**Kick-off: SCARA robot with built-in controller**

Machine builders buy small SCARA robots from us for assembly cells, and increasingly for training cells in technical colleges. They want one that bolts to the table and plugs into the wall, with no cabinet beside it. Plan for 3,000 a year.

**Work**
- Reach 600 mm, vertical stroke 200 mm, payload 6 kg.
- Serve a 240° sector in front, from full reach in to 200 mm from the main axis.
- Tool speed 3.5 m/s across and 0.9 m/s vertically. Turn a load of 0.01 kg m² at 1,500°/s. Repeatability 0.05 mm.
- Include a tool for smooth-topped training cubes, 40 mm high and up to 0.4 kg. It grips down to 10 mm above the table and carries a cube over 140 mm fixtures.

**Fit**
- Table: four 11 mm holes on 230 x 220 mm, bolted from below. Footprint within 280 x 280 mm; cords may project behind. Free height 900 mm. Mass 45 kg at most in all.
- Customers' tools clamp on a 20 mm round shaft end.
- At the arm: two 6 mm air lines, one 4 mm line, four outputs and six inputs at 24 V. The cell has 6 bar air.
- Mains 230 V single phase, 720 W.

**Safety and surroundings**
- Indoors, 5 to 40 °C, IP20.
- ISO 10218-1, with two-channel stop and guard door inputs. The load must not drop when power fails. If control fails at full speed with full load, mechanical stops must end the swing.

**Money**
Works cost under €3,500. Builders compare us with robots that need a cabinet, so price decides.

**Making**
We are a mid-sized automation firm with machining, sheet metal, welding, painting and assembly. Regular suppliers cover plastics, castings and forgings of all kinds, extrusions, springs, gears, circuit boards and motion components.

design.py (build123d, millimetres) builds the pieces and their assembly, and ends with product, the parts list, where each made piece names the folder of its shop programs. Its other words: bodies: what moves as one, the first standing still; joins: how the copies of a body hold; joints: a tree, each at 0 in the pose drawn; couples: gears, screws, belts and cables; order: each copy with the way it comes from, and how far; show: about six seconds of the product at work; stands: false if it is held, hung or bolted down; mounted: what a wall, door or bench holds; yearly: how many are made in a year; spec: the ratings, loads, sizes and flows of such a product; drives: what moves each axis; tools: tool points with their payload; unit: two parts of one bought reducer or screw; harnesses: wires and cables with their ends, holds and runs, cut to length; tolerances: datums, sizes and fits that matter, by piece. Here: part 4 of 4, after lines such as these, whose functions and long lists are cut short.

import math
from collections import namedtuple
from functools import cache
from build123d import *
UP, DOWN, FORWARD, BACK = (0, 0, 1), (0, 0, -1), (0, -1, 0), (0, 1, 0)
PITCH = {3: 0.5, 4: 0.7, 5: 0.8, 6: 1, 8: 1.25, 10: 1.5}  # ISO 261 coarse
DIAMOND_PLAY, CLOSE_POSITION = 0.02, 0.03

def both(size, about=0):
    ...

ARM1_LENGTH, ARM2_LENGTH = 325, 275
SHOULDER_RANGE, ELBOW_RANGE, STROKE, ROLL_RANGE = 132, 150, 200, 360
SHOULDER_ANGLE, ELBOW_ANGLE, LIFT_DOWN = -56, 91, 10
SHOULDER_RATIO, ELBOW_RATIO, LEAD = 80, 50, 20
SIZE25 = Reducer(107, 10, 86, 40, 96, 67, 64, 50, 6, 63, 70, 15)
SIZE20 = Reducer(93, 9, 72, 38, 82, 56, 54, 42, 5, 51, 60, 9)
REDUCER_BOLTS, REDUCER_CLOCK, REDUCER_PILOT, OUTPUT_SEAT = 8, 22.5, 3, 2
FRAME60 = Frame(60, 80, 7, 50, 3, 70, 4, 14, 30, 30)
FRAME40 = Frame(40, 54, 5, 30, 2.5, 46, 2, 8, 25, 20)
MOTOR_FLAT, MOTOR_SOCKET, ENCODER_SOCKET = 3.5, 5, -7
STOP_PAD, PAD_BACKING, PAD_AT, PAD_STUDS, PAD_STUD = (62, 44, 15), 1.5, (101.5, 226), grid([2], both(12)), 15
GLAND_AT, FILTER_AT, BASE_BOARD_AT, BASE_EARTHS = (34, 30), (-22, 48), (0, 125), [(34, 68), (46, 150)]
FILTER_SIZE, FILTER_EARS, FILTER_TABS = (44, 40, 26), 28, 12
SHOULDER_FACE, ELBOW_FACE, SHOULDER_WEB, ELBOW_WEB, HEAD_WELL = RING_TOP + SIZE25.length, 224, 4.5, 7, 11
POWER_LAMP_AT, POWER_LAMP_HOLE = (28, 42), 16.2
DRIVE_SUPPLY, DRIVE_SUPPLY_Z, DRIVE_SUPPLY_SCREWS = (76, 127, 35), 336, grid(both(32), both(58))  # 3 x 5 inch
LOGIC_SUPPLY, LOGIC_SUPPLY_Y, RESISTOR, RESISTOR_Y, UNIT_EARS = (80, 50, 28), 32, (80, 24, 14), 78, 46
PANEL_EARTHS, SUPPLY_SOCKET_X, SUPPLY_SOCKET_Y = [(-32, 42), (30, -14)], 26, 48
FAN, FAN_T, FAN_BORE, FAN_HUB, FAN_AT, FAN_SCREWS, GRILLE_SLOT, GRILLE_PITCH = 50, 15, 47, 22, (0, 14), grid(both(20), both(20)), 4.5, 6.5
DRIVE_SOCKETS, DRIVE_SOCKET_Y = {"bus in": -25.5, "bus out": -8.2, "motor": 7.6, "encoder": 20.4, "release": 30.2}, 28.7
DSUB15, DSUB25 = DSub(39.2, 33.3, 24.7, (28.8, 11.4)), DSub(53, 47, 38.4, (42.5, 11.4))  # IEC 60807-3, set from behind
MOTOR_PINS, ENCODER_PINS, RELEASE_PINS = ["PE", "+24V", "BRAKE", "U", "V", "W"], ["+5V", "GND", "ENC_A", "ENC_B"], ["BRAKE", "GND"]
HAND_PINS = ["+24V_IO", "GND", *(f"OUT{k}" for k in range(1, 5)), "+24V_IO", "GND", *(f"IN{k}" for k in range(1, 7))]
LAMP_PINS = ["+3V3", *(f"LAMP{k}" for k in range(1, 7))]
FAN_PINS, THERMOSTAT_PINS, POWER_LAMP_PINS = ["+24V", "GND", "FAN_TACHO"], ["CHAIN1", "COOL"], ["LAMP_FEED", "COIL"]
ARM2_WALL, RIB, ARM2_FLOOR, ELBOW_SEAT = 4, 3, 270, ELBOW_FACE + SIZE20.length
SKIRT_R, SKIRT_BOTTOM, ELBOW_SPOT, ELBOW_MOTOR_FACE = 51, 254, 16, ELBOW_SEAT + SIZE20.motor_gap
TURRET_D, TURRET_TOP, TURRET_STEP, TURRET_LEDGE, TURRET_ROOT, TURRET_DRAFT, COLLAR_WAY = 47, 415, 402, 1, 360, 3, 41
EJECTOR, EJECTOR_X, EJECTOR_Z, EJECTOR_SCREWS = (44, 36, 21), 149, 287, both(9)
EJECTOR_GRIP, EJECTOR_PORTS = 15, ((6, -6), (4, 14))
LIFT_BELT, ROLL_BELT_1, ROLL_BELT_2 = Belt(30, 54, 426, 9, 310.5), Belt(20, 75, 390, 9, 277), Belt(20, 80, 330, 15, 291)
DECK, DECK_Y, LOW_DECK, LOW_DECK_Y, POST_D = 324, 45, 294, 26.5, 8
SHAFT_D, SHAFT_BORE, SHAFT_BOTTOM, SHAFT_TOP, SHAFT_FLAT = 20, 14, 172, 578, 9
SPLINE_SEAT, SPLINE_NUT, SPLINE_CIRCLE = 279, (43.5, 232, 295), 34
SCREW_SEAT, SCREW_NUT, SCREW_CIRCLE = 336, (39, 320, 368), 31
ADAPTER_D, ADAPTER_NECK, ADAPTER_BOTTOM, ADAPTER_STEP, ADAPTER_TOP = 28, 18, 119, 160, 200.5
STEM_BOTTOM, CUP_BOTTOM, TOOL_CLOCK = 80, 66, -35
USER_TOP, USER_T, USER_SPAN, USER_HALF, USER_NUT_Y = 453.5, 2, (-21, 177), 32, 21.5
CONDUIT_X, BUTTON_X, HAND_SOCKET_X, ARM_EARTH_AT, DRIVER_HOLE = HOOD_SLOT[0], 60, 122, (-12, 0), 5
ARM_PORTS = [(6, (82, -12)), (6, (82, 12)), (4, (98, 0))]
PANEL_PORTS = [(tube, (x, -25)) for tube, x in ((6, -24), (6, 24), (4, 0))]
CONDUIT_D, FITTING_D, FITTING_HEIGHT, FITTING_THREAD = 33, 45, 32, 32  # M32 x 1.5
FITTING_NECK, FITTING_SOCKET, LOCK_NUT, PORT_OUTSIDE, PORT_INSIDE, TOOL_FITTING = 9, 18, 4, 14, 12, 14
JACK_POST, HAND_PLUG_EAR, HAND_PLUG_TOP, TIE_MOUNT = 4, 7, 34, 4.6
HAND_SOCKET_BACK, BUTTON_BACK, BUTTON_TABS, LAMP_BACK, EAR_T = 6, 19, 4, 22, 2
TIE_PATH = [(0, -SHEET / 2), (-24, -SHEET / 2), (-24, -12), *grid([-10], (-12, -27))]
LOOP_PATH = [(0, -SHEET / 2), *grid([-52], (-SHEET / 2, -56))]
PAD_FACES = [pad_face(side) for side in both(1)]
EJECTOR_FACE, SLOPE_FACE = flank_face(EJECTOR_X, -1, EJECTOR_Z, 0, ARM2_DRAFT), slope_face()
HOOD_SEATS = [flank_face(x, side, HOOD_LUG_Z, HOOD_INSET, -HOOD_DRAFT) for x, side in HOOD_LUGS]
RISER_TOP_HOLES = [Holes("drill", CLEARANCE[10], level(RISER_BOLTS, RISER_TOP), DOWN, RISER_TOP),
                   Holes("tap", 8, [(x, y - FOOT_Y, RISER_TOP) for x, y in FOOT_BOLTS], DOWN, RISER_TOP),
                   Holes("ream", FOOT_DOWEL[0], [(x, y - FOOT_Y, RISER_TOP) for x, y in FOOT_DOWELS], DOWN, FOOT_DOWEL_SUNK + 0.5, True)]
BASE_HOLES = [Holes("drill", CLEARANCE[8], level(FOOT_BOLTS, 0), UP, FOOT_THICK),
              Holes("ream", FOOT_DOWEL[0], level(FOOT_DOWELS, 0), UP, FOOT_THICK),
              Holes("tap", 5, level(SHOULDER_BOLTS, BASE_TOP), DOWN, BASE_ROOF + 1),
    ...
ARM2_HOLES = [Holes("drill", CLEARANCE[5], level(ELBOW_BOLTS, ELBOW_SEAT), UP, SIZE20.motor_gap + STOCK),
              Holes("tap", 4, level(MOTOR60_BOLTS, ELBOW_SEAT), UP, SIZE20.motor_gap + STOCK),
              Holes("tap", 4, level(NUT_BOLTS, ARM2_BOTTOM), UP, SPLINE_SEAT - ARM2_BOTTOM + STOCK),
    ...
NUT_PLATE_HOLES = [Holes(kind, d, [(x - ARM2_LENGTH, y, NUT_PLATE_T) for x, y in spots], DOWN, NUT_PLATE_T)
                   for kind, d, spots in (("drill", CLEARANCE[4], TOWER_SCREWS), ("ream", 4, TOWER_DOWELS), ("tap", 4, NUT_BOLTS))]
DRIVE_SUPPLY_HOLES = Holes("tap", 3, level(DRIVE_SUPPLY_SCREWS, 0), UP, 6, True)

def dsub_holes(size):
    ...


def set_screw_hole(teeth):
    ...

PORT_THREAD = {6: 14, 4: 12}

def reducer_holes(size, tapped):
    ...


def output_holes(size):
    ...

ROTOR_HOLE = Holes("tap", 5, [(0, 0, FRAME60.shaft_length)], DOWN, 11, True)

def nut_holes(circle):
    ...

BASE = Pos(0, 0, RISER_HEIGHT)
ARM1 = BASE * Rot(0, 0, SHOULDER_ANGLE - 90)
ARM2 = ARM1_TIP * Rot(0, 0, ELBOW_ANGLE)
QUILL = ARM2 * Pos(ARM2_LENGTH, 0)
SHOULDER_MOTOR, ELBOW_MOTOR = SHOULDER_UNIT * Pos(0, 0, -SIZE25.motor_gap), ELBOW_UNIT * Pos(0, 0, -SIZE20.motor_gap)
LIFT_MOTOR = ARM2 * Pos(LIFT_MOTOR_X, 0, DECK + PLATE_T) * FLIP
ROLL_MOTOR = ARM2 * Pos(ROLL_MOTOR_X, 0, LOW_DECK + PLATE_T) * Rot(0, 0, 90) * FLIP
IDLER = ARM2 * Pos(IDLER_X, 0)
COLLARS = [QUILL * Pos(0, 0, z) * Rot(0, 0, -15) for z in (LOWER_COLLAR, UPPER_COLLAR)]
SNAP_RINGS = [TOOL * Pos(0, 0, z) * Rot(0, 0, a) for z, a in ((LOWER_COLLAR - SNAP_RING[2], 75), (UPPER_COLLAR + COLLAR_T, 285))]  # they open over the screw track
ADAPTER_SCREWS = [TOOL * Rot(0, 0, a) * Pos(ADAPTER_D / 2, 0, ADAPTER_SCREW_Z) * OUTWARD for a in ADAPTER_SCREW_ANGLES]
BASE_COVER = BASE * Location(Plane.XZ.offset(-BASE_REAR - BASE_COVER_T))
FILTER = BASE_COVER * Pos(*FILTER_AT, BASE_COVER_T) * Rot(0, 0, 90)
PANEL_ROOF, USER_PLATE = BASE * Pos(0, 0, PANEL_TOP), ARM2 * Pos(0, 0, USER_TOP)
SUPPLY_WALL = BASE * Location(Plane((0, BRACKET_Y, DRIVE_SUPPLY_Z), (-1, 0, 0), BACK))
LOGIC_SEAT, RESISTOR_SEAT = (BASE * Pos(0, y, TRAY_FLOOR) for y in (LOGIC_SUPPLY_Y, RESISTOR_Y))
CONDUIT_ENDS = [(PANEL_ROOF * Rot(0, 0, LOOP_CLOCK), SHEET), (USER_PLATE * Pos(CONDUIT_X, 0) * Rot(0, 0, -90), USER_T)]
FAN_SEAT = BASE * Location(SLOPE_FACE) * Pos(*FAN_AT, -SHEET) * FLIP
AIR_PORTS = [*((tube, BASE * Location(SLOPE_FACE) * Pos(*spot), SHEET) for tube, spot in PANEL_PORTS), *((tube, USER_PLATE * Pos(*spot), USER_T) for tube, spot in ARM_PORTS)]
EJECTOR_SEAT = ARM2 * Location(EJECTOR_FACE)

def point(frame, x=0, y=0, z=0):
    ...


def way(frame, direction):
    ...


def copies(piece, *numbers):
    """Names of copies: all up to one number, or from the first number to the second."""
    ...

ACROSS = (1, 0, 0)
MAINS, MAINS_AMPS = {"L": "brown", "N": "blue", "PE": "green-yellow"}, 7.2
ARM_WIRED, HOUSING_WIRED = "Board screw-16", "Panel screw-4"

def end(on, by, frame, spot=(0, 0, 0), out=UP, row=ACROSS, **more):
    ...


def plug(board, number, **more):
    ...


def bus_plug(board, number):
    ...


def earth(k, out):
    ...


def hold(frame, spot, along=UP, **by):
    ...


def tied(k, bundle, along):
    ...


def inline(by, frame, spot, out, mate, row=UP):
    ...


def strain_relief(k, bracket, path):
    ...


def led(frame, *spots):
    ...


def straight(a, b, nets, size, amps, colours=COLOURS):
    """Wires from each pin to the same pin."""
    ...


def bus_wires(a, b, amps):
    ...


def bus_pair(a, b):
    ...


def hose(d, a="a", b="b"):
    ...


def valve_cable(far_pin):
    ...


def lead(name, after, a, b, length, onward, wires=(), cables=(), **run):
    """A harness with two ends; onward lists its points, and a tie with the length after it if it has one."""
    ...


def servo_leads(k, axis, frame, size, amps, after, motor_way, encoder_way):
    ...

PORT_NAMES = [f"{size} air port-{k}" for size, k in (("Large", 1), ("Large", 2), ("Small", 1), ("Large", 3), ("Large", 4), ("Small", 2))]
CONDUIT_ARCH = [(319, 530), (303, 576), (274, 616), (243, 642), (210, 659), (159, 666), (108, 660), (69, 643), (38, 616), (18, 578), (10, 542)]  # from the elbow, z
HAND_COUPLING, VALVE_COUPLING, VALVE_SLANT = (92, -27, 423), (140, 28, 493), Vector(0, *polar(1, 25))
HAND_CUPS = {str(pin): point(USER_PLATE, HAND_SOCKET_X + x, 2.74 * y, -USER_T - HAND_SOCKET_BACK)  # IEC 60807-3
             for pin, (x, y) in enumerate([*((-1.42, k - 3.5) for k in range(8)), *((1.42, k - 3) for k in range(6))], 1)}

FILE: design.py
CONDUIT = {
    "name": "Conduit", "after": HOUSING_WIRED,
    "ends": {"bus": bus_plug("Controller board-1", 4), "io": plug("Controller board-1", 6), "panel": earth(2, FORWARD),
             "drive": bus_plug("Drive board-4", 1), "plate": earth(4, FORWARD),
             "hand": inline("Micro-Fit 2x7", ARM2, HAND_COUPLING, (-1, 0, 0), "Hand lead.b"),
             **{f"air{k}": end(name, "fitting", frame, (0, 0, -PORT_INSIDE), DOWN) for k, (name, (_, frame, _)) in enumerate(zip(PORT_NAMES, AIR_PORTS))}},
    "holds": {**{name: hold(frame, (0, 0, FITTING_HEIGHT - FITTING_SOCKET / 2), by=f"Conduit fitting-{k}") for k, (name, (frame, _)) in enumerate(zip(("foot", "head"), CONDUIT_ENDS), 1)},
              "housing": strain_relief(0, "Loop bracket-1", LOOP_PATH), "arm": strain_relief(1, "Tie bracket-1", TIE_PATH)},
    "runs": [{"via": ["bus", 210, *led(BASE, (5, 85, 320), (-42, 65, 385), (-44, 38, 418)), "housing"], "cover": "ties"}, ["io", 135, *led(BASE, (-48, 85, 380), (-46, 40, 418)), "housing"],
             ["panel", 82, *led(BASE, (-33, 62, 430), (-42, 40, 418)), "housing"], ["housing", 248, *led(BASE, (-41, 26, 345), (-18, 27, 322), (4, 22, 345), (0, 6, 410)), "foot"],
             *([f"air{k}", 220, *led(BASE, (x * 0.7, 50, 385), (x / 3 + 4, 22, 385), (x / 5 + 2, 8, 425)), "foot"] for k, (_, (x, _)) in enumerate(PANEL_PORTS)),
             {"via": ["foot", 556, *led(ARM1, *((ARM1_LENGTH - r, CONDUIT_X * (1 - r / ARM1_LENGTH), z) for r, z in CONDUIT_ARCH)), "head"], "cover": "conduit 25"},
             ["head", 46, "arm"], ["arm", 85, *led(ARM2, (17, -12, 408), (16, -30, 428)), "drive"], ["arm", 95, *led(ARM2, (10, 10, 412), (0, 22, 432), (-8, 24, 443)), "plate"],
             ["arm", 88, *led(ARM2, (38, -16, 410)), "hand"], *(["head", 154, *led(ARM2, (CONDUIT_X + 5, y / 3, 432), ((CONDUIT_X + x) / 2, y / 2, 407)), f"air{k}"] for k, (_, (x, y)) in enumerate(ARM_PORTS, 3))],
    "wires": [*bus_wires("bus", "drive", 8.4), *straight("io", "hand", HAND_PINS, "AWG26 flex", 0.3), ["PE", "panel.1", "plate.1", "1 mm2 flex green-yellow"]],
    "cables": [bus_pair("bus", "drive"), *(hose(d, f"air{k}", f"air{k + 3}") for k, (d, _) in enumerate(PANEL_PORTS))],
}
MAINS_CORD = {  # it goes on to the cell's mains switch
    "name": "Mains cord", "after": "Filter screw-2",
    "ends": {"outlet": {"by": "open", "at": [GLAND_AT[0], 330, 4.5], "out": FORWARD}, "jacket": hold(BASE_COVER, (*GLAND_AT, 20), by="strip"), "stud": earth(0, (-1, 0, 0)),
             "filter": end("Mains filter-1", "spade 6.3", FILTER, (-FILTER_TABS, 0, FILTER_SIZE[2]), row=BACK, pitch=FILTER_TABS)},
    "holds": {"gland": hold(BASE_COVER, (*GLAND_AT, -12), by="Mains gland-1")},
    "runs": [["outlet", 280, *led(BASE, (GLAND_AT[0], 255, -70), (GLAND_AT[0], 230, 10)), "gland"], ["gland", 32, "jacket"],
             {"via": ["jacket", 85, "filter"], "cover": "sleeve"}, ["jacket", 110, *led(BASE, (25, 108, 50), (2, 125, 68)), "stud"]],
    "cables": [{"kind": "3x1 mains cable", "d": 8, "from": "outlet", "to": "jacket", "cores": [[net, net, net, colour, MAINS_AMPS * (net != "PE")] for net, colour in MAINS.items()]}],
    "wires": [[net, f"jacket.{net}", to, f"1 mm2 {MAINS[net]}", MAINS_AMPS * (net != "PE")] for net, to in zip(MAINS, ("filter.1", "filter.2", "stud.1"))],
}
MAINS_HARNESS = {
    "name": "Mains harness", "after": HOUSING_WIRED,
    "ends": {"filter": end("Mains filter-1", "spade 6.3", FILTER, (FILTER_TABS, 0, FILTER_SIZE[2]), row=BACK, pitch=FILTER_TABS), "stud": earth(1, BACK), "panel": earth(3, FORWARD),
             "drive": end("Drive power supply-1", "JST VH 3", SUPPLY_WALL, (-SUPPLY_SOCKET_X, SUPPLY_SOCKET_Y, DRIVE_SUPPLY[2])),
             "logic": end("Logic power supply-1", "JST VH 3", LOGIC_SEAT, (SUPPLY_SOCKET_X, 0, LOGIC_SUPPLY[2]), keyed="labelled; both mains plugs are wired alike")},
    "holds": {"spine": hold(BASE_COVER, (7, 223, 6.5), BACK, tie="Base cover-1"), "branch": hold(BASE, (32, 45, 335), (0, -1, 1))},
    "runs": [{"via": ["filter", 200, *led(BASE, (-22, 95, 90), (-6, 114, 165), (2, 132, 197)), "spine"], "cover": "sleeve"}, ["stud", 95, *led(BASE, (25, 141, 182), (5, 136, 197)), "spine"],
             {"via": ["spine", 180, *led(BASE, (4, 130, 256), (8, 112, 278), (22, 85, 318)), "branch"], "cover": "sleeve"},
             *({"via": ["branch", length, to], "cover": "sleeve"} for length, to in ((80, "drive"), (42, "logic"))), ["branch", 125, *led(BASE, (38, 30, 400)), "panel"]],
    "wires": [*(wire for to, amps in (("drive", MAINS_AMPS - 0.7), ("logic", 0.7)) for wire in straight("filter", to, ["L", "N"], "1 mm2", amps, MAINS.values())),
              *(["PE", "stud.1", to, f"1 mm2 {MAINS['PE']}"] for to in ("drive.3", "panel.1"))],
}
EJECTOR_ENDS = [end("Vacuum ejector-1", "fitting", EJECTOR_SEAT, (x, EJECTOR[1] / 2 + 3, EJECTOR[2] / 2), BACK) for _, x in EJECTOR_PORTS]
HARNESSES = [
    *servo_leads(0, "Shoulder", FRAME60, "AWG18", 7.5, "Shoulder reducer screw-8",
                 *((195, [*led(BASE, (start, 122, 180), (x + 12, 85, 165), (x, 50, 155)), tied(k, bundle, BACK), 95, *led(BASE, (x, 27, 60))])
                   for k, (start, x, bundle) in enumerate(((DRIVE_SOCKETS["motor"], MOTOR_SOCKET, 6), (DRIVE_SOCKETS["encoder"], ENCODER_SOCKET, 2.5))))),
    *servo_leads(1, "Elbow", FRAME60, "AWG20", 5, ARM_WIRED, (110, led(ARM2, (34, 33, 424), (12, 18, 390))), (95, led(ARM2, (22, 34, 420), (14, 24, 390)))),
    *servo_leads(2, "Lift", FRAME40, "AWG22", 2.6, ARM_WIRED, (40, []), (42, [])),
    *servo_leads(3, "Roll", FRAME40, "AWG22", 2.6, ARM_WIRED, (85, led(ARM2, (50, -35, 421), (30, -18, 397))), (75, led(ARM2, (60, -35, 420), (36, -22, 398)))),
    lead("Elbow bus lead", ARM_WIRED, bus_plug("Drive board-4", 2), bus_plug("Drive board-2", 1),
         110, [*led(ARM2, (46, -34, 426), (86, -26, 400)), tied(4, 5.5, BACK), 85, *led(ARM2, (90, 24, 400), (76, 34, 424))], bus_wires("a", "b", 6.3), [bus_pair("a", "b")]),
    lead("Lift bus lead", ARM_WIRED, bus_plug("Drive board-2", 2), bus_plug("Drive board-3", 1), 135, led(ARM2, (70, 41, 439), (125, 41, 439)), bus_wires("a", "b", 2.1), [bus_pair("a", "b")]),
    *(lead(f"{axis} release lead", "User plate screw-4", plug(board, 5, out=UP),
           end("Brake release button-1", "solder", USER_PLATE, (BUTTON_X, side * BUTTON_TABS / 2, -BUTTON_BACK), DOWN, pitch=BUTTON_TABS),
           length, led(ARM2, (x, side * 34, 428), (62, side * 10, 425)), straight("a", "b", RELEASE_PINS, "AWG26", 0.3))
      for axis, board, side, x, length in (("Lift", "Drive board-3", 1, 80, 80), ("Roll", "Drive board-4", -1, 70, 75))),
    lead("Hand lead", "Jack post-2", end("Hand socket-1", "solder", USER_PLATE, (HAND_SOCKET_X, 0, -USER_T - HAND_SOCKET_BACK), DOWN, BACK, pins=HAND_CUPS),  # soldered on the bench
         inline("Micro-Fit 2x7", ARM2, HAND_COUPLING, ACROSS, "Conduit.hand"),
         70, [*led(ARM2, (135, -12, 438), (146, -26, 431)), {**tied(5, 4.4, BACK), "after": "User plate screw-4"}, 27], straight("a", "b", HAND_PINS, "AWG26 flex", 0.3)),
    MAINS_CORD, MAINS_HARNESS, CONDUIT,
    lead("Shoulder bus lead", HOUSING_WIRED, bus_plug("Controller board-1", 3), bus_plug("Drive board-1", 1),
         110, [*led(BASE, (-3, 104, 284), (-5, 130, 256)), hold(BASE_COVER, (-7, 223, 5), FORWARD, tie="Base cover-1"), 77, *led(BASE, (-5, 134, 197))],
         bus_wires("a", "b", 6.3), [bus_pair("a", "b")]),
    lead("48 V lead", HOUSING_WIRED, plug("Controller board-1", 1), end("Drive power supply-1", "JST VH 4", SUPPLY_WALL, (SUPPLY_SOCKET_X, SUPPLY_SOCKET_Y, DRIVE_SUPPLY[2])),
         80, [tied(2, 6, FORWARD), 125],
         straight("a", "b", ["+48V_IN", "+48V_IN", "GND", "GND"], "AWG18", 6.3, ["red", "red", "black", "black"]), cover="sleeve"),
    lead("24 V lead", HOUSING_WIRED, plug("Controller board-1", 2), end("Logic power supply-1", "JST XH 3", LOGIC_SEAT, (-SUPPLY_SOCKET_X, 0, LOGIC_SUPPLY[2])), 110, [],
         straight("a", "b", ["+24V", None, "GND"], "AWG22", 2.5, ["orange", None, "black"])),
    lead("Resistor lead", HOUSING_WIRED, plug("Controller board-1", 5), end("Braking resistor-1", "lead", RESISTOR_SEAT, (RESISTOR[0] / 2 - 5, 0, RESISTOR[2]), pitch=4), 55, [],
         straight("a", "b", ["+48V", "DUMP"], "AWG18 silicone", 2.7, ["white", "white"])),
    lead("Thermostat lead", HOUSING_WIRED, plug("Controller board-1", 17), end("Braking resistor-1", "lead", RESISTOR_SEAT, (RESISTOR[0] / 2 - 15, 0, RESISTOR[2]), pitch=4), 95, [],
         straight("a", "b", THERMOSTAT_PINS, "AWG24 silicone", 0.03, ["yellow", "yellow"])),
    lead("Fan lead", "Board screw-22", plug("Controller board-1", 16), end("Fan-1", "lead", FAN_SEAT, (FAN / 2, 0, FAN_T - 3), ACROSS, BACK, pitch=1.5), 80, led(BASE, (33, 105, 385)),
         straight("a", "b", FAN_PINS, "AWG26", 0.1, ["red", "black", "yellow"])),
    lead("Status lamp lead", HOUSING_WIRED, plug("Controller board-1", 7), plug("Lamp board-1", 1), 140, [tied(3, 3.3, BACK), 85], straight("a", "b", LAMP_PINS, "AWG26", 0.03)),
    lead("Power lamp lead", HOUSING_WIRED, plug("Controller board-1", 8), end("Power lamp-1", "lead", PANEL_ROOF, (*POWER_LAMP_AT, -LAMP_BACK), DOWN, pitch=3), 148, [],
         straight("a", "b", POWER_LAMP_PINS, "AWG26", 0.02)),
    lead("Air hose", None, end(PORT_NAMES[3], "fitting", AIR_PORTS[3][1], (0, 0, PORT_OUTSIDE)), EJECTOR_ENDS[0], 300, led(ARM2, (105, -45, 498), (135, -88, 455)), cables=[hose(6)]),
    lead("Vacuum hose", None, EJECTOR_ENDS[1], end("Tool fitting-1", "fitting", QUILL, (0, 0, SHAFT_BOTTOM + TOOL_FITTING)), 830,
         led(ARM2, (185, -96, 423), (200, -88, 527), (245, -34, 620), (ARM2_LENGTH, 0, SHAFT_TOP), (ARM2_LENGTH, 0, TURRET_TOP)), cables=[hose(4)]),
    lead("Hand cable", None, end("Hand socket-1", "D-sub 15", USER_PLATE, (HAND_SOCKET_X, 0, HAND_PLUG_TOP), row=BACK, drawn="Hand plug-1"),
         inline("M8 3", ARM2, VALVE_COUPLING, VALVE_SLANT, "Valve cable.a", ACROSS), 120, led(ARM2, (124, 16, 516), (128, 42, 528), (134, 66, 520)), cables=[valve_cable("3")]),
    lead("Valve cable", None, inline("M8 3", ARM2, VALVE_COUPLING, -VALVE_SLANT, "Hand cable.b", ACROSS),
         end("Vacuum ejector-1", "lead", EJECTOR_SEAT, (-16, EJECTOR[1] / 2, 5), BACK), 205, led(ARM2, (134, -42, 462), (130, -58, 425), (132, -64, 370)), cables=[valve_cable("2")]),
]

# ---- Pieces
WHITE, WHITE_PLASTIC = "#e6e7e4 paint", "#e9eae7 plastic"
MADE = {
    ("mild steel S235", "#77787b paint"): ["Riser side", "Riser end", "Riser top"],
    ("aluminium A380", WHITE): ["Base", "Second arm", "Upper frame"],
    ("aluminium A356", WHITE): ["First arm"],
    ("ABS V0", WHITE_PLASTIC): ["Upper cover", "Arm cover"],
    ("ABS V0", "#27306e plastic"): ["Lower cover"],
    ("steel DC01", WHITE): ["Arm cap", "Base cover", "Connector panel"],
    ("galvanised steel DX51D", "zinc steel"): ["Supply bracket", "User plate", "Tie bracket", "Loop bracket"],
    ("aluminium 5052-H32", "aluminium"): ["Drive bracket", "Cross brace"],
    ("mild steel S235", "zinc steel"): ["Wide belt plate", "Narrow belt plate", "Stop lug", "Buffer backing"],
    ("steel C45", "nickel"): ["Motor flange", "Stop collar"],
    ("steel C45", "blackened steel"): ["Idler shaft", "Idler spacer"],
    ("aluminium 6061-T6", "aluminium"): ["Nut plate", "Idler housing", "Idler pulley", "Idler pinion", "Screw nut pulley", "Spline nut pulley", "Tool adapter"],
    ("FR4", "green"): ["Drive board", "Controller board", "Lamp board"],
    ("rubber PU", "#55565a plastic"): ["Stop buffer"],
}
STANDARD = {  # all set screws, the stop bolts, the stop pads' nuts and the screws of reducers, wave generators, nut pulleys and idler get medium thread lock
    "ISO4762 M10x30": ["Riser bolt"], "ISO4762 M10x16": ["Stop bolt"], "ISO4762 M8x20": ["Foot bolt"], "ISO4762 M6x14": ["Shoulder output screw"],
    "ISO4762 M5x30": ["Shoulder reducer screw"], "ISO4762 M5x16": ["Elbow reducer screw"], "ISO4762 M5x14": ["Elbow output screw", "Upper frame screw"],
    "ISO4762 M5x12": ["Wave generator screw", "Buffer screw, thread lock"], "ISO4762 M4x16": ["Nut plate screw"], "ISO4762 M4x14": ["Large motor screw", "Nut flange screw"],
    "ISO4762 M4x12": ["Nut pulley screw", "Collar screw", "Belt plate screw"], "ISO4762 M4x10": ["Idler housing screw", "Small motor screw", "Drive bracket screw"],
    "ISO4762 M4x8": ["Idler end screw"], "ISO4762 M3x20": ["Ejector screw"], "ISO7380 M4x10": ["Arm cover screw"], "ISO7380 M4x6": ["Filter screw", "Tray screw"],
    "ISO7380 M4x8": ["Arm cap screw", "Brace screw", "User plate screw", "Panel screw", "Upper cover screw", "Base cover screw"],
    "ISO7380 M3x6": ["Board screw", "Hand plug screw", "Lower cover screw", "Supply screw"], "ISO7380 M4x12": ["Earth stud"], "ISO4032 M4": ["Earth nut", "Fan nut"],
    "ISO7380 M4x22": ["Fan screw"], "ISO7089 M8": ["Foot washer"], "ISO2338 6x16": ["Foot dowel"], "ISO4032 M5": ["Stop pad nut"],
    "ISO4026 M3x4": ["Pulley set screw"], "ISO4026 M4x5": ["Adapter set screw"], "ISO4026 M4x4": ["Short set screw"], "ISO7089 M5": ["Wave generator washer"], "ISO2338 4x12": ["Nut plate dowel"],
    "CLINCH M4": ["Clinch nut"], "STANDOFF M3x8": ["Standoff"], "STANDOFF M3x12": ["Long standoff"], "BEARING 6900": ["Idler bearing outer ring", "Idler bearing inner ring"],
    "ORING 70x1.5": ["Shoulder O-ring"], "ORING 60x1.5": ["Elbow O-ring"], "ORING 50x1.5": ["Motor O-ring"], "GLAND M16": ["Mains gland"],
}
BRIGHT = ["Riser bolt", "Stop bolt", "Foot bolt", "Foot washer", "Upper cover screw", "Arm cover screw", "Panel screw"]


def bought(name, grams, finish, material, *threads):
    return {"bought": name, "grams": grams, "finish": finish, "material": material, **({"threads": sum(threads, [])} if threads else {})}


def tapped(holes):
    return [{"male": False, "d": holes.d, "pitch": PITCH[holes.d], "from": list(spot), "to": list(Vector(spot) + Vector(holes.way) * holes.depth)} for spot in holes.spots]


def thread(male, d, pitch, start, end, spot=(0, 0)):
    return [{"male": male, "d": d, "pitch": pitch, "from": [*spot, start], "to": [*spot, end]}]


def servomotor(axis, name, stator, rotor, encoder, *threads):
    return {f"{axis} motor stator": bought(name, stator, "black paint", "steel"), f"{axis} motor rotor": bought(name, rotor, "steel", "steel", *threads),
            f"{axis} encoder": bought(name, encoder, "black plastic", "PBT-GF30")}


def reducer(axis, name, size, grams, *threads):
    return {f"{axis} circular spline": bought(name, grams[0], "steel", "steel", *threads), f"{axis} flexspline": bought(name, grams[1], "steel", "steel", tapped(output_holes(size))),
            f"{axis} wave generator": bought(name, grams[2], "steel", "steel")}


ENCODER = "batteryless multi-turn absolute encoder (17 + 16 bit)"
SMALL_SERVO = f"AC servomotor 48 V 100 W 0.32 N m, 6000 rpm at most, 40 mm flange, with {ENCODER} and 24 V spring brake 0.32 N m"
BALL_SCREW_SPLINE = "ball screw spline 2020, hollow shaft 20 x 406 with two ring grooves, lead 20, rotary nuts in angular contact bearings"
BUFFER_PAD = "buffer pad 62 x 44 x 15 of cellular polyurethane, 650 kg/m3, bonded to a steel sheet with two studs M5 x 15"
UNITS = {
    **servomotor("Shoulder", f"AC servomotor 48 V 300 W 0.95 N m, 60 mm flange, with shaft seal and {ENCODER}", 850, 370, 80, tapped(ROTOR_HOLE)),
    **servomotor("Elbow", f"AC servomotor 48 V 200 W 0.64 N m, 60 mm flange, with shaft seal and {ENCODER}", 560, 260, 80, tapped(ROTOR_HOLE)),
    **servomotor("Lift", SMALL_SERVO, 270, 110, 40), "Lift brake": bought(SMALL_SERVO, 220, "dark grey paint", "steel"),
    **servomotor("Roll", SMALL_SERVO, 270, 110, 40), "Roll brake": bought(SMALL_SERVO, 220, "dark grey paint", "steel"),
    **reducer("Shoulder", "strain wave reducer size 25, ratio 80, with crossed roller bearing and lip seal", SIZE25, (930, 380, 190)),
    **reducer("Elbow", "strain wave reducer size 20, ratio 50, with crossed roller bearing and lip seal", SIZE20, (630, 220, 130), tapped(reducer_holes(SIZE20, True))),
    "Spline shaft": bought(BALL_SCREW_SPLINE, 490, "steel", "steel"),
    "Spline nut": bought(BALL_SCREW_SPLINE, 380, "steel", "steel", tapped(nut_holes(SPLINE_CIRCLE))), "Spline nut bearing": bought(BALL_SCREW_SPLINE, 300, "steel", "steel"),
    "Screw nut": bought(BALL_SCREW_SPLINE, 270, "steel", "steel", tapped(nut_holes(SCREW_CIRCLE))), "Screw nut bearing": bought(BALL_SCREW_SPLINE, 310, "steel", "steel"),
    **{piece: bought(f"toothed belt GT3 {belt.length}-3MGT-{belt.width}, 3 mm pitch, glass cord", 12, "black rubber", "rubber CR")
       for piece, belt in (("Lift belt", LIFT_BELT), ("First roll belt", ROLL_BELT_1), ("Second roll belt", ROLL_BELT_2))},
    **{piece: bought(f"timing pulley 3GT, {teeth} teeth, for a 9 mm belt, two flanges, bore 8", grams, "aluminium", "aluminium", tapped(set_screw_hole(teeth)))
       for piece, teeth, grams in (("Lift motor pulley", LIFT_BELT.small, 19), ("Roll motor pulley", ROLL_BELT_1.small, 7))},
    "Motor key": bought("parallel key DIN 6885 A 5 x 5 x 12", 2, "steel", "steel"),
    "Diamond pin": bought("diamond locating pin 4 x 12, hardened", 1, "steel", "steel"),
    "Foot diamond pin": bought("diamond locating pin 6 x 16, hardened", 3, "steel", "steel"),
    "Earth washer": bought("serrated lock washer DIN 6798 A 4.3", 0.15, "zinc steel", "steel"),
    "Idler washer": bought("large washer ISO 7093, 4.3 x 12 x 1", 0.8, "zinc steel", "steel"),
    "Stop pad": bought(BUFFER_PAD, 26, "#d9dad6 plastic", "foam"),
    "Stop pad backing": bought(BUFFER_PAD, 36, "zinc steel", "steel", *(thread(True, 5, PITCH[5], 0, -PAD_STUD, spot) for spot in PAD_STUDS)),
    "Core plug": bought("cup core plug 36 x 5", 11, "zinc steel", "steel"),
    "Stop cushion": bought("urethane damper ring 34 x 3 for a 20 mm shaft", 2, "black rubber", "TPU"),
    "Snap ring": bought("crescent snap ring 26 x 1.2 for a 19 mm groove", 1.2, "blackened steel", "steel"),
    "Conduit fitting": bought("swivel fitting M32 for corrugated conduit", 40, "black plastic", "PA6", thread(True, FITTING_THREAD, 1.5, 0, -FITTING_NECK)),
    "Conduit lock nut": bought("lock nut M32 x 1.5", 11, "nickel", "brass", thread(False, FITTING_THREAD, 1.5, 0, -LOCK_NUT)),
    "Lock nut": bought("lock nut M16 x 1.5", 5, "nickel", "brass", thread(False, 16, 1.5, 0, -LOCK_NUT)),
    **{f"{size} air port": bought(f"push-in bulkhead union for {d} mm tube", 3 * d, "nickel", "brass", thread(True, PORT_THREAD[d], 1, 0, -PORT_INSIDE)) for size, d in (("Large", 6), ("Small", 4))},
    **{f"{size} port nut": bought(f"lock nut M{PORT_THREAD[d]} x 1", d / 2, "nickel", "brass", thread(False, PORT_THREAD[d], 1, 0, -LOCK_NUT)) for size, d in (("Large", 6), ("Small", 4))},
    "Brake release button": bought("push button switch 24 V 1 A, two poles, normally open, M7", 3, "black plastic", "PA6", thread(True, 7, 0.75, -USER_T, 5)),
    "Button nut": bought("nut M7 x 0.75", 1.5, "nickel", "brass", thread(False, 7, 0.75, 0, -LOCK_NUT)),
    "Hand socket": bought("D-sub 15 panel socket with M3 nuts", 10, "nickel", "steel", tapped(dsub_holes(DSUB15))),
    "Stop socket": bought("D-sub 25 upright board socket with M3 inserts", 14, "nickel", "steel", tapped(dsub_holes(DSUB25))),
    "Pendant socket": bought("D-sub 15 upright board socket with M3 inserts", 10, "nickel", "steel", tapped(dsub_holes(DSUB15))),
    "Fan": bought("axial fan 50 x 50 x 15, 24 V 2.4 W, 30 m3/h, with tacho lead", 30, "black plastic", "PBT-GF30 V0"),
    "Tie mount": bought("self-adhesive cable tie mount 19 x 19", 0.6, "white plastic", "PA6"),
    "Hand plug": bought("D-sub 15 plug in a hood", 22, "nickel", "ABS"),
    "Jack post": bought("D-sub jack post M3", 0.8, "nickel", "brass", thread(True, 3, 0.5, 0, -6), thread(False, 3, 0.5, JACK_POST, 0.4)),
    "Drive power supply": bought("enclosed power supply with its own fan, 100-240 V AC to 48 V DC 600 W, 900 W for 3 s, current limited, 3 x 5 inch", 680, "aluminium", "aluminium", tapped(DRIVE_SUPPLY_HOLES)),
    "Logic power supply": bought("enclosed power supply, 100-240 V AC to 24 V DC 60 W", 200, "black plastic", "PBT-GF30 V0"),
    "Braking resistor": bought("aluminium-housed resistor 6.8 ohm 50 W with thermostat, which opens at 120 C", 70, "#b8923a paint", "aluminium"),
    "Mains filter": bought("mains filter 250 V AC 10 A with two fuses T8 A", 120, "nickel", "steel"),

    "Power lamp": bought("panel lamp 24 V 0.5 W, amber, 16 mm", 18, "chrome", "brass", thread(True, 16, 1.5, 0, -12), thread(False, 20, 1, 14, 10)),
    "Power lamp lens": bought("panel lamp 24 V 0.5 W, amber, 16 mm", 2, "#ff5a28 plastic", "PC", thread(True, 20, 1, 14, 10)),
    "Vacuum ejector": bought("vacuum ejector with normally open 24 V 1 W solenoid valve and silencer", 70, "black plastic", "PBT-GF30"),
    "Tool fitting": bought("rotary push-in fitting M5 for 4 mm tube", 4, "nickel", "brass", thread(True, 5, 0.8, 0, -4)),
    "Cup stem": bought("vacuum stem M5, 32 long", 12, "blackened steel", "steel", thread(True, 5, 0.8, 0, 6), thread(True, 5, 0.8, STEM_BOTTOM - ADAPTER_BOTTOM + 7, STEM_BOTTOM - ADAPTER_BOTTOM + 2)),
    "Cup nipple": bought("barbed nipple M5", 3, "aluminium", "aluminium", thread(False, 5, 0.8, 7, 1)),
    "Suction cup": bought("flat suction cup 30 mm", 2, "#2f7d46 plastic", "silicone"),
}


# ---- What moves as one
def earth_parts(k):
    return [f"Earth stud-{k}", f"Earth washer-{k}", *copies("Earth nut", 2 * k - 1, 2 * k)]


FOOT_PINS, DOWELS, SET_SCREWS = ["Foot dowel-1", "Foot diamond pin-1"], ["Nut plate dowel-1", "Diamond pin-1"], ["Adapter set screw-1", "Short set screw-1"]
BOARD_SOCKETS = ["Stop socket-1", "Pendant socket-1"]
IDLER_SET = ["Idler shaft-1", "Idler pulley-1", "Idler pinion-1", "Idler spacer-1", *copies("Idler bearing inner ring", 2), *copies("Idler washer", 2), *copies("Idler end screw", 2)]
BODIES = {
    "base": ["Base-1"],
    "shoulder rotor": ["Shoulder motor rotor-1", "Shoulder wave generator-1", "Motor key-1", "Wave generator washer-1", "Wave generator screw-1"],
    "first arm": ["First arm-1", "Shoulder flexspline-1", "Elbow flexspline-1", *copies("Shoulder output screw", 8), *copies("Elbow output screw", 8),
                  *copies("Arm cap", 2), *copies("Arm cap screw", 8), *copies("Stop bolt", 2), *copies("Core plug", 2)],
    "second arm": ["Second arm-1", "Elbow circular spline-1", "Elbow O-ring-1", "Motor O-ring-2", *copies("Elbow reducer screw", 8),
                   "Elbow motor stator-1", "Elbow encoder-1", *copies("Large motor screw", 5, 8), "Buffer backing-1", "Stop buffer-1", "Stop lug-1", *copies("Buffer screw, thread lock", 4),
                   "Spline nut bearing-1", "Screw nut bearing-1", "Nut plate-1", *DOWELS, *copies("Nut plate screw", 4), *copies("Nut flange screw", 12),
                   "Idler housing-1", *copies("Idler bearing outer ring", 2), *copies("Idler housing screw", 4), *copies("Wide belt plate", 2), "Narrow belt plate-1", *copies("Belt plate screw", 12),
                   "Lift motor stator-1", "Lift brake-1", "Lift encoder-1", "Roll motor stator-1", "Roll brake-1", "Roll encoder-1", *copies("Tie mount", 5, 6), *copies("Small motor screw", 4),
                   "Lift belt-1", "First roll belt-1", "Second roll belt-1", *copies("Drive bracket", 2), *copies("Drive bracket screw", 6), *copies("Standoff", 5, 16),
                   *copies("Drive board", 2, 4), *copies("Board screw", 5, 16), "User plate-1", *copies("User plate screw", 4), *copies("Clinch nut", 8), *earth_parts(5),
                   "Brake release button-1", "Button nut-1", "Hand socket-1", *copies("Jack post", 2), "Hand plug-1", *copies("Hand plug screw", 2),
                   "Conduit fitting-2", "Tie bracket-1", "Conduit lock nut-2", *copies("Large air port", 3, 4), "Small air port-2",
                   *copies("Large port nut", 3, 4), "Small port nut-2", "Arm cover-1", *copies("Arm cover screw", 8), "Lower cover-1", *copies("Lower cover screw", 4),
                   "Vacuum ejector-1", *copies("Ejector screw", 2), *copies("Cross brace", 2), *copies("Brace screw", 8), *copies("Clinch nut", 17, 24)],
    "elbow rotor": ["Elbow motor rotor-1", "Elbow wave generator-1", "Motor key-2", "Wave generator washer-2", "Wave generator screw-2"],
    "spline nut": ["Spline nut-1", "Spline nut pulley-1", *copies("Nut pulley screw", 6)],
    "shaft": ["Spline shaft-1", *copies("Stop collar", 2), *copies("Collar screw", 2), *copies("Stop cushion", 2), *copies("Snap ring", 2), "Tool adapter-1", *SET_SCREWS,
              "Tool fitting-1", "Cup stem-1", "Cup nipple-1", "Suction cup-1"],
    "screw nut": ["Screw nut-1", "Screw nut pulley-1", *copies("Nut pulley screw", 7, 12)],
    "lift rotor": ["Lift motor rotor-1", "Lift motor pulley-1", "Pulley set screw-1"],
    "idler": IDLER_SET,
    "roll rotor": ["Roll motor rotor-1", "Roll motor pulley-1", "Pulley set screw-2"],
}
PRESSED = {
    "Drive bracket-1": [*copies("Standoff", 5, 12), "Clinch nut-2", "Clinch nut-4", *copies("Clinch nut", 17, 20)],
    "Drive bracket-2": [*copies("Standoff", 13, 16), "Clinch nut-1", "Clinch nut-3", *copies("Clinch nut", 21, 24)],
    "User plate-1": copies("Clinch nut", 5, 8), "Supply bracket-1": [*copies("Clinch nut", 9, 10), *copies("Long standoff", 2)],
    "Connector panel-1": [*copies("Clinch nut", 11, 14), *copies("Standoff", 17, 22)],
    "Base cover-1": [*copies("Standoff", 4), *copies("Clinch nut", 15, 16)], "Second arm-1": DOWELS, "Riser top-1": FOOT_PINS, "Idler shaft-1": ["Idler pinion-1", "Idler pulley-1"],
    "Idler housing-1": copies("Idler bearing outer ring", 2), "Spline shaft-1": [*copies("Stop cushion", 2), *copies("Snap ring", 2)], "Cup nipple-1": ["Suction cup-1"], "First arm-1": copies("Core plug", 2),
}


def hinge(name, on, moves, frame, z, travel=None, drawn=0):
    return {"name": name, "type": "hinge", "on": on, "moves": moves, "at": point(frame, z=z), "axis": UP, **({"range": both(travel, -drawn)} if travel else {})}


def located(*bores):
    """Bores that set one piece to the next, each as its diameter and a point on its axis."""
    return {"features": [{"at": spot, "d": d, "size": "H7", "position": CLOSE_POSITION} for d, spot in bores]}


def dowel_holes(sets):
    return [(holes.d, list(Vector(spot) + Vector(holes.way) * holes.depth / 2)) for holes in sets if holes.kind == "ream" for spot in holes.spots]


# ---- Order of assembly
def put(names, side=UP, travel=40):
    return {"put": [names] if isinstance(names, str) else names, "from": side, "travel": travel}


def hook_in(name, shift):
    """A motor comes down nearer the idler, where its belt's loop is wider than its pulley's flanges, and slides back into the belt."""
    return {"put": [name], "path": [way(ARM2, (shift, 0, 0)), (0, 0, 100)]}


def group(name, first, *steps):
    return {"group": name, "steps": [{"put": [first] if isinstance(first, str) else first}, *steps]}


def motor_parts(axis):
    return [f"{axis} motor stator-1", f"{axis} motor rotor-1", f"{axis} encoder-1"]


def earth_steps(k, inside):
    stud, *others = earth_parts(k)
    return [put(stud, [-v for v in inside], 20), *(put(name, inside, 20) for name in others)]


def conduit_steps(k, bracket, nut_side):
    return [put(bracket, DOWN), put(f"Conduit lock nut-{k}", nut_side), put(f"Conduit fitting-{k}")]


def wave_steps(axis, motor, k):
    out = way(motor, UP)
    return [put(f"Motor key-{k}", way(motor, (1, 0, 0)), 6), put(f"{axis} wave generator-1", out), put(f"Wave generator washer-{k}", out), put(f"Wave generator screw-{k}", out)]


LEFT, RIGHT, AHEAD, BEHIND, SLOPE_OUT = way(ARM2, BACK), way(ARM2, FORWARD), way(ARM2, ACROSS), way(ARM2, (-1, 0, 0)), SLOPE_FACE.z_dir
# The three endless belts all pass round the idler, and go in with it.
# The arm cover is slid onto the conduit before that is wired, and hangs there until its step
# Each earth stud's second nut goes on after its lug, and the vacuum hose is plugged into the tool before that goes on
# Clinch nuts and standoffs are pressed into their sheets before these are coated
ORDER = [
    {"put": ["Riser side-1"]}, put(copies("Riser end", 2), (1, 0, 0)), put("Riser side-2", (1, 0, 0)), put("Riser top-1"), put(copies("Riser bolt", 4)),
    put(FOOT_PINS), put("Base-1"), put(copies("Foot washer", 4)), put(copies("Foot bolt", 4)),
    *(step for k, face in enumerate(PAD_FACES, 1) for step in (put([f"Stop pad backing-{k}", f"Stop pad-{k}"], face.z_dir), put(copies("Stop pad nut", 2 * k - 1, 2 * k), -face.z_dir))),
    group("shoulder drive", "Motor flange-1", put("Motor O-ring-1", DOWN), put(motor_parts("Shoulder"), DOWN), put(copies("Large motor screw", 4), DOWN, 120),
          *wave_steps("Shoulder", SHOULDER_MOTOR, 1), put(copies("Tie mount", 2), BACK)),
    put("@shoulder drive", UP, 180), put("Shoulder O-ring-1"), put(["Shoulder circular spline-1", "Shoulder flexspline-1"], UP, 70), put(copies("Shoulder reducer screw", 8), UP, 80),
    group("first arm", "First arm-1", put(copies("Core plug", 2), DOWN), put(["Elbow circular spline-1", "Elbow flexspline-1"]), put(copies("Elbow output screw", 8), DOWN), put("Arm cap-2", DOWN),
          put(copies("Arm cap screw", 5, 8), DOWN), put(copies("Stop bolt", 2))),
    put("@first arm", UP, 80), put(copies("Shoulder output screw", 8)), put("Arm cap-1"), put(copies("Arm cap screw", 4)),
    put("Elbow O-ring-1"), put("Second arm-1"), put(copies("Elbow reducer screw", 8), UP, 90),
    group("elbow drive", motor_parts("Elbow"), *wave_steps("Elbow", ELBOW_MOTOR, 2)),
    put("Motor O-ring-2"), put("@elbow drive", UP, 110), put(copies("Large motor screw", 5, 8), UP, 100),
    put(["Spline nut bearing-1", "Spline nut-1"], UP, 110), put(copies("Nut flange screw", 6), UP, 70), put("Spline nut pulley-1", UP, 60), put(copies("Nut pulley screw", 6), UP, 60),
    group("idler shaft", "Idler shaft-1", put("Idler pinion-1", DOWN), put(["Idler bearing outer ring-1", "Idler bearing inner ring-1"], UP, 50), put("Idler spacer-1")),
    group("idler", "Idler housing-1", put("@idler shaft", DOWN), put(["Idler bearing outer ring-2", "Idler bearing inner ring-2"]), put("Idler washer-1"), put("Idler end screw-1"),
          put("Wide belt plate-1", DOWN, 60), put(copies("Idler housing screw", 4)), put("Lift belt-1", DOWN, 50), put("Second roll belt-1", DOWN), put("Idler pulley-1", DOWN),
          put("Idler washer-2", DOWN), put("Idler end screw-2", DOWN), put("First roll belt-1", DOWN)),
    put("@idler", UP, 100), put(copies("Belt plate screw", 5, 8)),
    group("roll drive", "Narrow belt plate-1", put([*motor_parts("Roll"), "Roll brake-1"]), put(copies("Small motor screw", 3, 4), UP, 120), put("Roll motor pulley-1", DOWN),
          put("Pulley set screw-2", LEFT), put("Tie mount-5", AHEAD)),
    hook_in("@roll drive", 10), put(copies("Belt plate screw", 9, 12), UP, 120),
    group("lift drive", "Wide belt plate-2", put([*motor_parts("Lift"), "Lift brake-1"]), put(copies("Small motor screw", 2), UP, 120), put("Lift motor pulley-1", DOWN),
          put("Pulley set screw-1", AHEAD), put("Tie mount-6", RIGHT)),
    hook_in("@lift drive", 16), put(DOWELS),
    group("screw nut", "Nut plate-1", put(["Screw nut bearing-1", "Screw nut-1"], DOWN), put(copies("Nut flange screw", 7, 12), DOWN), put("Screw nut pulley-1", DOWN),
          put(copies("Nut pulley screw", 7, 12), DOWN)),
    put("@screw nut", UP, 70), put(copies("Nut plate screw", 4)), put(copies("Belt plate screw", 4)),
    {**put("Spline shaft-1", UP, 210), "lead": LEAD, "at": point(QUILL)},  # it pushes the nuts' shipping sleeves out ahead of it
    group("elbow stop", "Buffer backing-1", put("Stop buffer-1", DOWN), put("Stop lug-1", DOWN)),  # it comes out of the mould as one
    put("@elbow stop", DOWN), put(copies("Buffer screw, thread lock", 4), DOWN),
    put("Lower cover-1", DOWN, 110), put(copies("Lower cover screw", 4), DOWN),
    put("Stop cushion-1", DOWN, 50), put("Stop collar-1", DOWN, 50), put("Stop cushion-2"), put("Stop collar-2"), put(copies("Collar screw", 2), way(COLLARS[0], BACK)),
    *(put(f"Snap ring-{k}", way(p, (-1, 0, 0))) for k, p in enumerate(SNAP_RINGS, 1)),
    group("left bracket", "Drive bracket-1", put([*copies("Standoff", 5, 12), *copies("Clinch nut", 17, 20)], RIGHT), put(["Clinch nut-2", "Clinch nut-4"], DOWN)),
    group("right bracket", "Drive bracket-2", put([*copies("Standoff", 13, 16), *copies("Clinch nut", 21, 24)], LEFT), put(["Clinch nut-1", "Clinch nut-3"], DOWN)),
    group("drive frame", "@left bracket", put("Cross brace-1", BEHIND), put("Cross brace-2", AHEAD), put(copies("Brace screw", 4), LEFT),
          put("@right bracket", DOWN, 130), put(copies("Brace screw", 5, 8), RIGHT)),
    put("@drive frame", UP, 130), put(copies("Drive bracket screw", 6)),
    put(copies("Drive board", 2, 3), LEFT), put(copies("Board screw", 5, 12), LEFT), put("Drive board-4", RIGHT), put(copies("Board screw", 13, 16), RIGHT),
    group("user plate", "User plate-1", put(copies("Clinch nut", 5, 8), DOWN), *earth_steps(5, DOWN), *conduit_steps(2, "Tie bracket-1", AHEAD),
          put("Small air port-2"), put("Small port nut-2", DOWN), put(copies("Large air port", 3, 4)), put(copies("Large port nut", 3, 4), DOWN),
          put("Brake release button-1", DOWN), put("Button nut-1"), put("Hand socket-1", DOWN), put(copies("Jack post", 2))),
    put("@user plate"), put(copies("User plate screw", 4)),
    put("Upper frame-1"), put(copies("Upper frame screw", 3)),
    group("supply", "Supply bracket-1", put(copies("Clinch nut", 9, 10), DOWN, 20), put(copies("Long standoff", 2), BACK), put("Drive power supply-1", BACK), put(copies("Supply screw", 4), FORWARD)),
    put(["Logic power supply-1", "Braking resistor-1"]), put("@supply"), put(copies("Tray screw", 6)), put("Tie mount-3"),
    put("Lamp board-1", FORWARD), put(copies("Board screw", 23, 24), FORWARD),
    group("controller", "Controller board-1", put(BOARD_SOCKETS, BACK)),
    group("panel", "Connector panel-1", put(copies("Clinch nut", 11, 14), DOWN), *earth_steps(3, DOWN), *earth_steps(4, DOWN), put(copies("Standoff", 17, 22), BACK),
          *conduit_steps(1, "Loop bracket-1", DOWN), put(["Power lamp-1", "Power lamp lens-1"]), put("Lock nut-1", DOWN), put("Tie mount-4", DOWN),
          put([*copies("Large air port", 2), "Small air port-1"], SLOPE_OUT), put([*copies("Large port nut", 2), "Small port nut-1"], -SLOPE_OUT),
          put("@controller", FORWARD), put(copies("Board screw", 17, 22), FORWARD), put(copies("Jack post", 3, 6), BACK),
          put("Fan-1", -SLOPE_OUT), put(copies("Fan screw", 4), SLOPE_OUT), put(copies("Fan nut", 4), -SLOPE_OUT)),
    put("@panel", BACK, 220), put(copies("Earth washer", 6, 9)), put(copies("Panel screw", 4)),
    group("base cover", "Base cover-1", put([*copies("Standoff", 4), *copies("Clinch nut", 15, 16)], BACK), put("Mains gland-1", BACK), put("Lock nut-2", FORWARD),
          *earth_steps(1, FORWARD), *earth_steps(2, FORWARD), put(["Mains filter-1", "Drive board-1"], FORWARD), put([*copies("Filter screw", 2), *copies("Board screw", 4)], FORWARD)),
    put("@base cover", BACK, 60), put(copies("Earth washer", 10, 13), BACK), put(copies("Base cover screw", 4), BACK),
    put("Arm cover-1", UP, 280), put(copies("Arm cover screw", 4)), *(put(name, way(ARM2, seat.z_dir)) for name, seat in zip(copies("Arm cover screw", 5, 8), HOOD_SEATS)),
    put("Upper cover-1", UP, 230), put(copies("Upper cover screw", 4)), put("Upper cover screw-5", (-1, 0, 0)), put("Upper cover screw-6", (1, 0, 0)),
    group("tool", "Tool adapter-1", put("Tool fitting-1"), put("Cup stem-1", DOWN), put("Cup nipple-1", DOWN), put("Suction cup-1", DOWN)),
    put("@tool", DOWN), *(put(name, way(frame, UP)) for name, frame in zip(SET_SCREWS, ADAPTER_SCREWS)),
    put("Vacuum ejector-1", way(EJECTOR_SEAT, UP)), put(copies("Ejector screw", 2), way(EJECTOR_SEAT, UP)), put("Hand plug-1"), put(copies("Hand plug screw", 2)),
]

product = {
    "name": "SCARA robot with built-in controller, 600 mm reach, 6 kg",
    "yearly": 3000,
    "pieces": {**{piece: {"folder": piece.lower().replace(" ", "_"), "material": material, "finish": finish} for (material, finish), pieces in MADE.items() for piece in pieces},
               **{piece: {"bought": name, **({"finish": "zinc steel"} if piece in BRIGHT else {})} for name, pieces in STANDARD.items() for piece in pieces}, **UNITS},
    "bodies": BODIES,
    "joins": [*([end, side, "weld"] for end in copies("Riser end", 2) for side in copies("Riser side", 2)),  # MIG fillets inside
              *([part, holder, "press"] for holder, parts in PRESSED.items() for part in parts),
              *([f"Stop pad-{k}", f"Stop pad backing-{k}", "glue"] for k in (1, 2)),
              *(["Stop buffer-1", plate, "overmould"] for plate in ("Buffer backing-1", "Stop lug-1")),  # vulcanised onto the plates over a bonding primer
              *([socket, "Controller board-1", "solder"] for socket in BOARD_SOCKETS),
              *([mount, holder, "glue"] for mount, holder in zip(copies("Tie mount", 6), [*["Shoulder motor stator-1"] * 2, "Logic power supply-1", "Connector panel-1", "Roll encoder-1", "Lift encoder-1"])),
              *([collar, "Spline shaft-1", "clamp"] for collar in copies("Stop collar", 2))],
    # The ranges are the controller's: the shoulder's pads lie half a degree beyond them, the elbow's stop bolts OVERTRAVEL, the shaft's cushions 4 and 5 mm.
    # Where the folded arm would meet the housing, the controller ends the move sooner
    "joints": [
        hinge("shoulder", "base", "first arm", BASE, SHOULDER_FACE, SHOULDER_RANGE, SHOULDER_ANGLE),
        hinge("elbow", "first arm", "second arm", ARM2, ELBOW_FACE, ELBOW_RANGE, ELBOW_ANGLE),
        hinge("roll", "second arm", "spline nut", QUILL, SPLINE_SEAT, ROLL_RANGE),
        {"name": "lift", "type": "slide", "on": "spline nut", "moves": "shaft", "at": point(QUILL, z=SPLINE_SEAT), "axis": UP, "range": [LIFT_DOWN - STROKE, LIFT_DOWN]},
        hinge("shoulder rotor", "base", "shoulder rotor", SHOULDER_MOTOR, 0), hinge("elbow rotor", "second arm", "elbow rotor", ELBOW_MOTOR, 0),
        hinge("screw nut", "second arm", "screw nut", QUILL, SCREW_SEAT), hinge("lift rotor", "second arm", "lift rotor", LIFT_MOTOR, 0),
        hinge("idler", "second arm", "idler", IDLER, DECK), hinge("roll rotor", "second arm", "roll rotor", ROLL_MOTOR, 0),
    ],
    "couples": [
        {"follows": "shoulder rotor", "drive": "shoulder", "ratio": -SHOULDER_RATIO, "between": ["Shoulder wave generator-1", "Shoulder flexspline-1"], "unit": True},
        {"follows": "elbow rotor", "drive": "elbow", "ratio": ELBOW_RATIO, "between": ["Elbow wave generator-1", "Elbow flexspline-1"], "unit": True},
        # The screw nut, and with it the lift motor, also turns one to one with the roll, so that the shaft keeps its height
        {"follows": "screw nut", "drive": "lift", "ratio": -360 / LEAD, "between": ["Screw nut-1", "Spline shaft-1"], "unit": True},
        {"follows": "lift rotor", "drive": "screw nut", "between": ["Lift motor pulley-1", "Screw nut pulley-1"], "belt": "Lift belt-1"},
        {"follows": "idler", "drive": "roll", "between": ["Idler pinion-1", "Spline nut pulley-1"], "belt": "Second roll belt-1"},
        {"follows": "roll rotor", "drive": "idler", "between": ["Roll motor pulley-1", "Idler pulley-1"], "belt": "First roll belt-1"},
    ],
    "drives": [  # motor torque x ratio x 0.7 for a strain wave gear, 0.9 for each belt, 0.92 for the ball screw; the reducers limit the arms' peaks
        {"joint": "shoulder", "by": motor_parts("Shoulder")[:2], "rated": 53, "peak": 137, "speed": 230, "brake": False},
        {"joint": "elbow", "by": motor_parts("Elbow")[:2], "rated": 22, "peak": 56, "speed": 370, "brake": False},
        # Without power the two brakes lock both nuts, and so the shaft: a full load needs 0.12 and 0.014 of their 0.32 N m
        {"joint": "lift", "by": motor_parts("Lift")[:2], "rated": 150, "peak": 450, "speed": 1000, "brake": True, "with": "roll"},
        {"joint": "roll", "by": motor_parts("Roll")[:2], "rated": 3.9, "peak": 11, "speed": 1800, "brake": True},
    ],
    # The payload is the shaft's. The 30 mm cup that is fitted holds 42 N at 0.6 bar of vacuum, 2.3 times what a cube of 0.4 kg needs at 18 m/s2; heavier parts need another tool.
    "tools": [{"on": "Spline shaft-1", "at": point(QUILL, z=SHAFT_BOTTOM), "payload_kg": 6}],
    "harnesses": HARNESSES,
    "order": ORDER,
    "tolerances": {"Riser top": located(*dowel_holes(RISER_TOP_HOLES)), "Base": located(*dowel_holes(BASE_HOLES)), "Nut plate": located(*dowel_holes(NUT_PLATE_HOLES)),
                   "Second arm": located(*dowel_holes(ARM2_HOLES), (SIZE20.pilot, [0, 0, ELBOW_SEAT + REDUCER_PILOT]), (FRAME60.pilot, [0, 0, ELBOW_MOTOR_FACE - FRAME60.pilot_t]))},
    "show": [
        {"move": {"lift": -150}, "seconds": 0.6}, {"move": {"lift": 0}, "seconds": 0.5},
        {"move": {"shoulder": 135, "elbow": -160, "roll": 180}, "seconds": 1.8},
        {"move": {"lift": -150}, "seconds": 0.6}, {"move": {"lift": 0}, "seconds": 0.5},
        {"move": {"shoulder": 0, "elbow": 0, "roll": 0}, "seconds": 1.8},
    ],
    "stands": False,
    "mounted": copies("Riser side", 2),
    "spec": {"grams": 22000 + 18000,
             "volts": 230, "watts": 720, "ip": 20,
             "flows": [{"of": "air", "bar": 0.8, "in": point(QUILL, z=STEM_BOTTOM - 4), "out": point(QUILL, z=SHAFT_BOTTOM + 3), "bore": 2}]},  # the pressure is a vacuum, from cup to hose; the ejector's feed runs in the harnesses' hoses
}
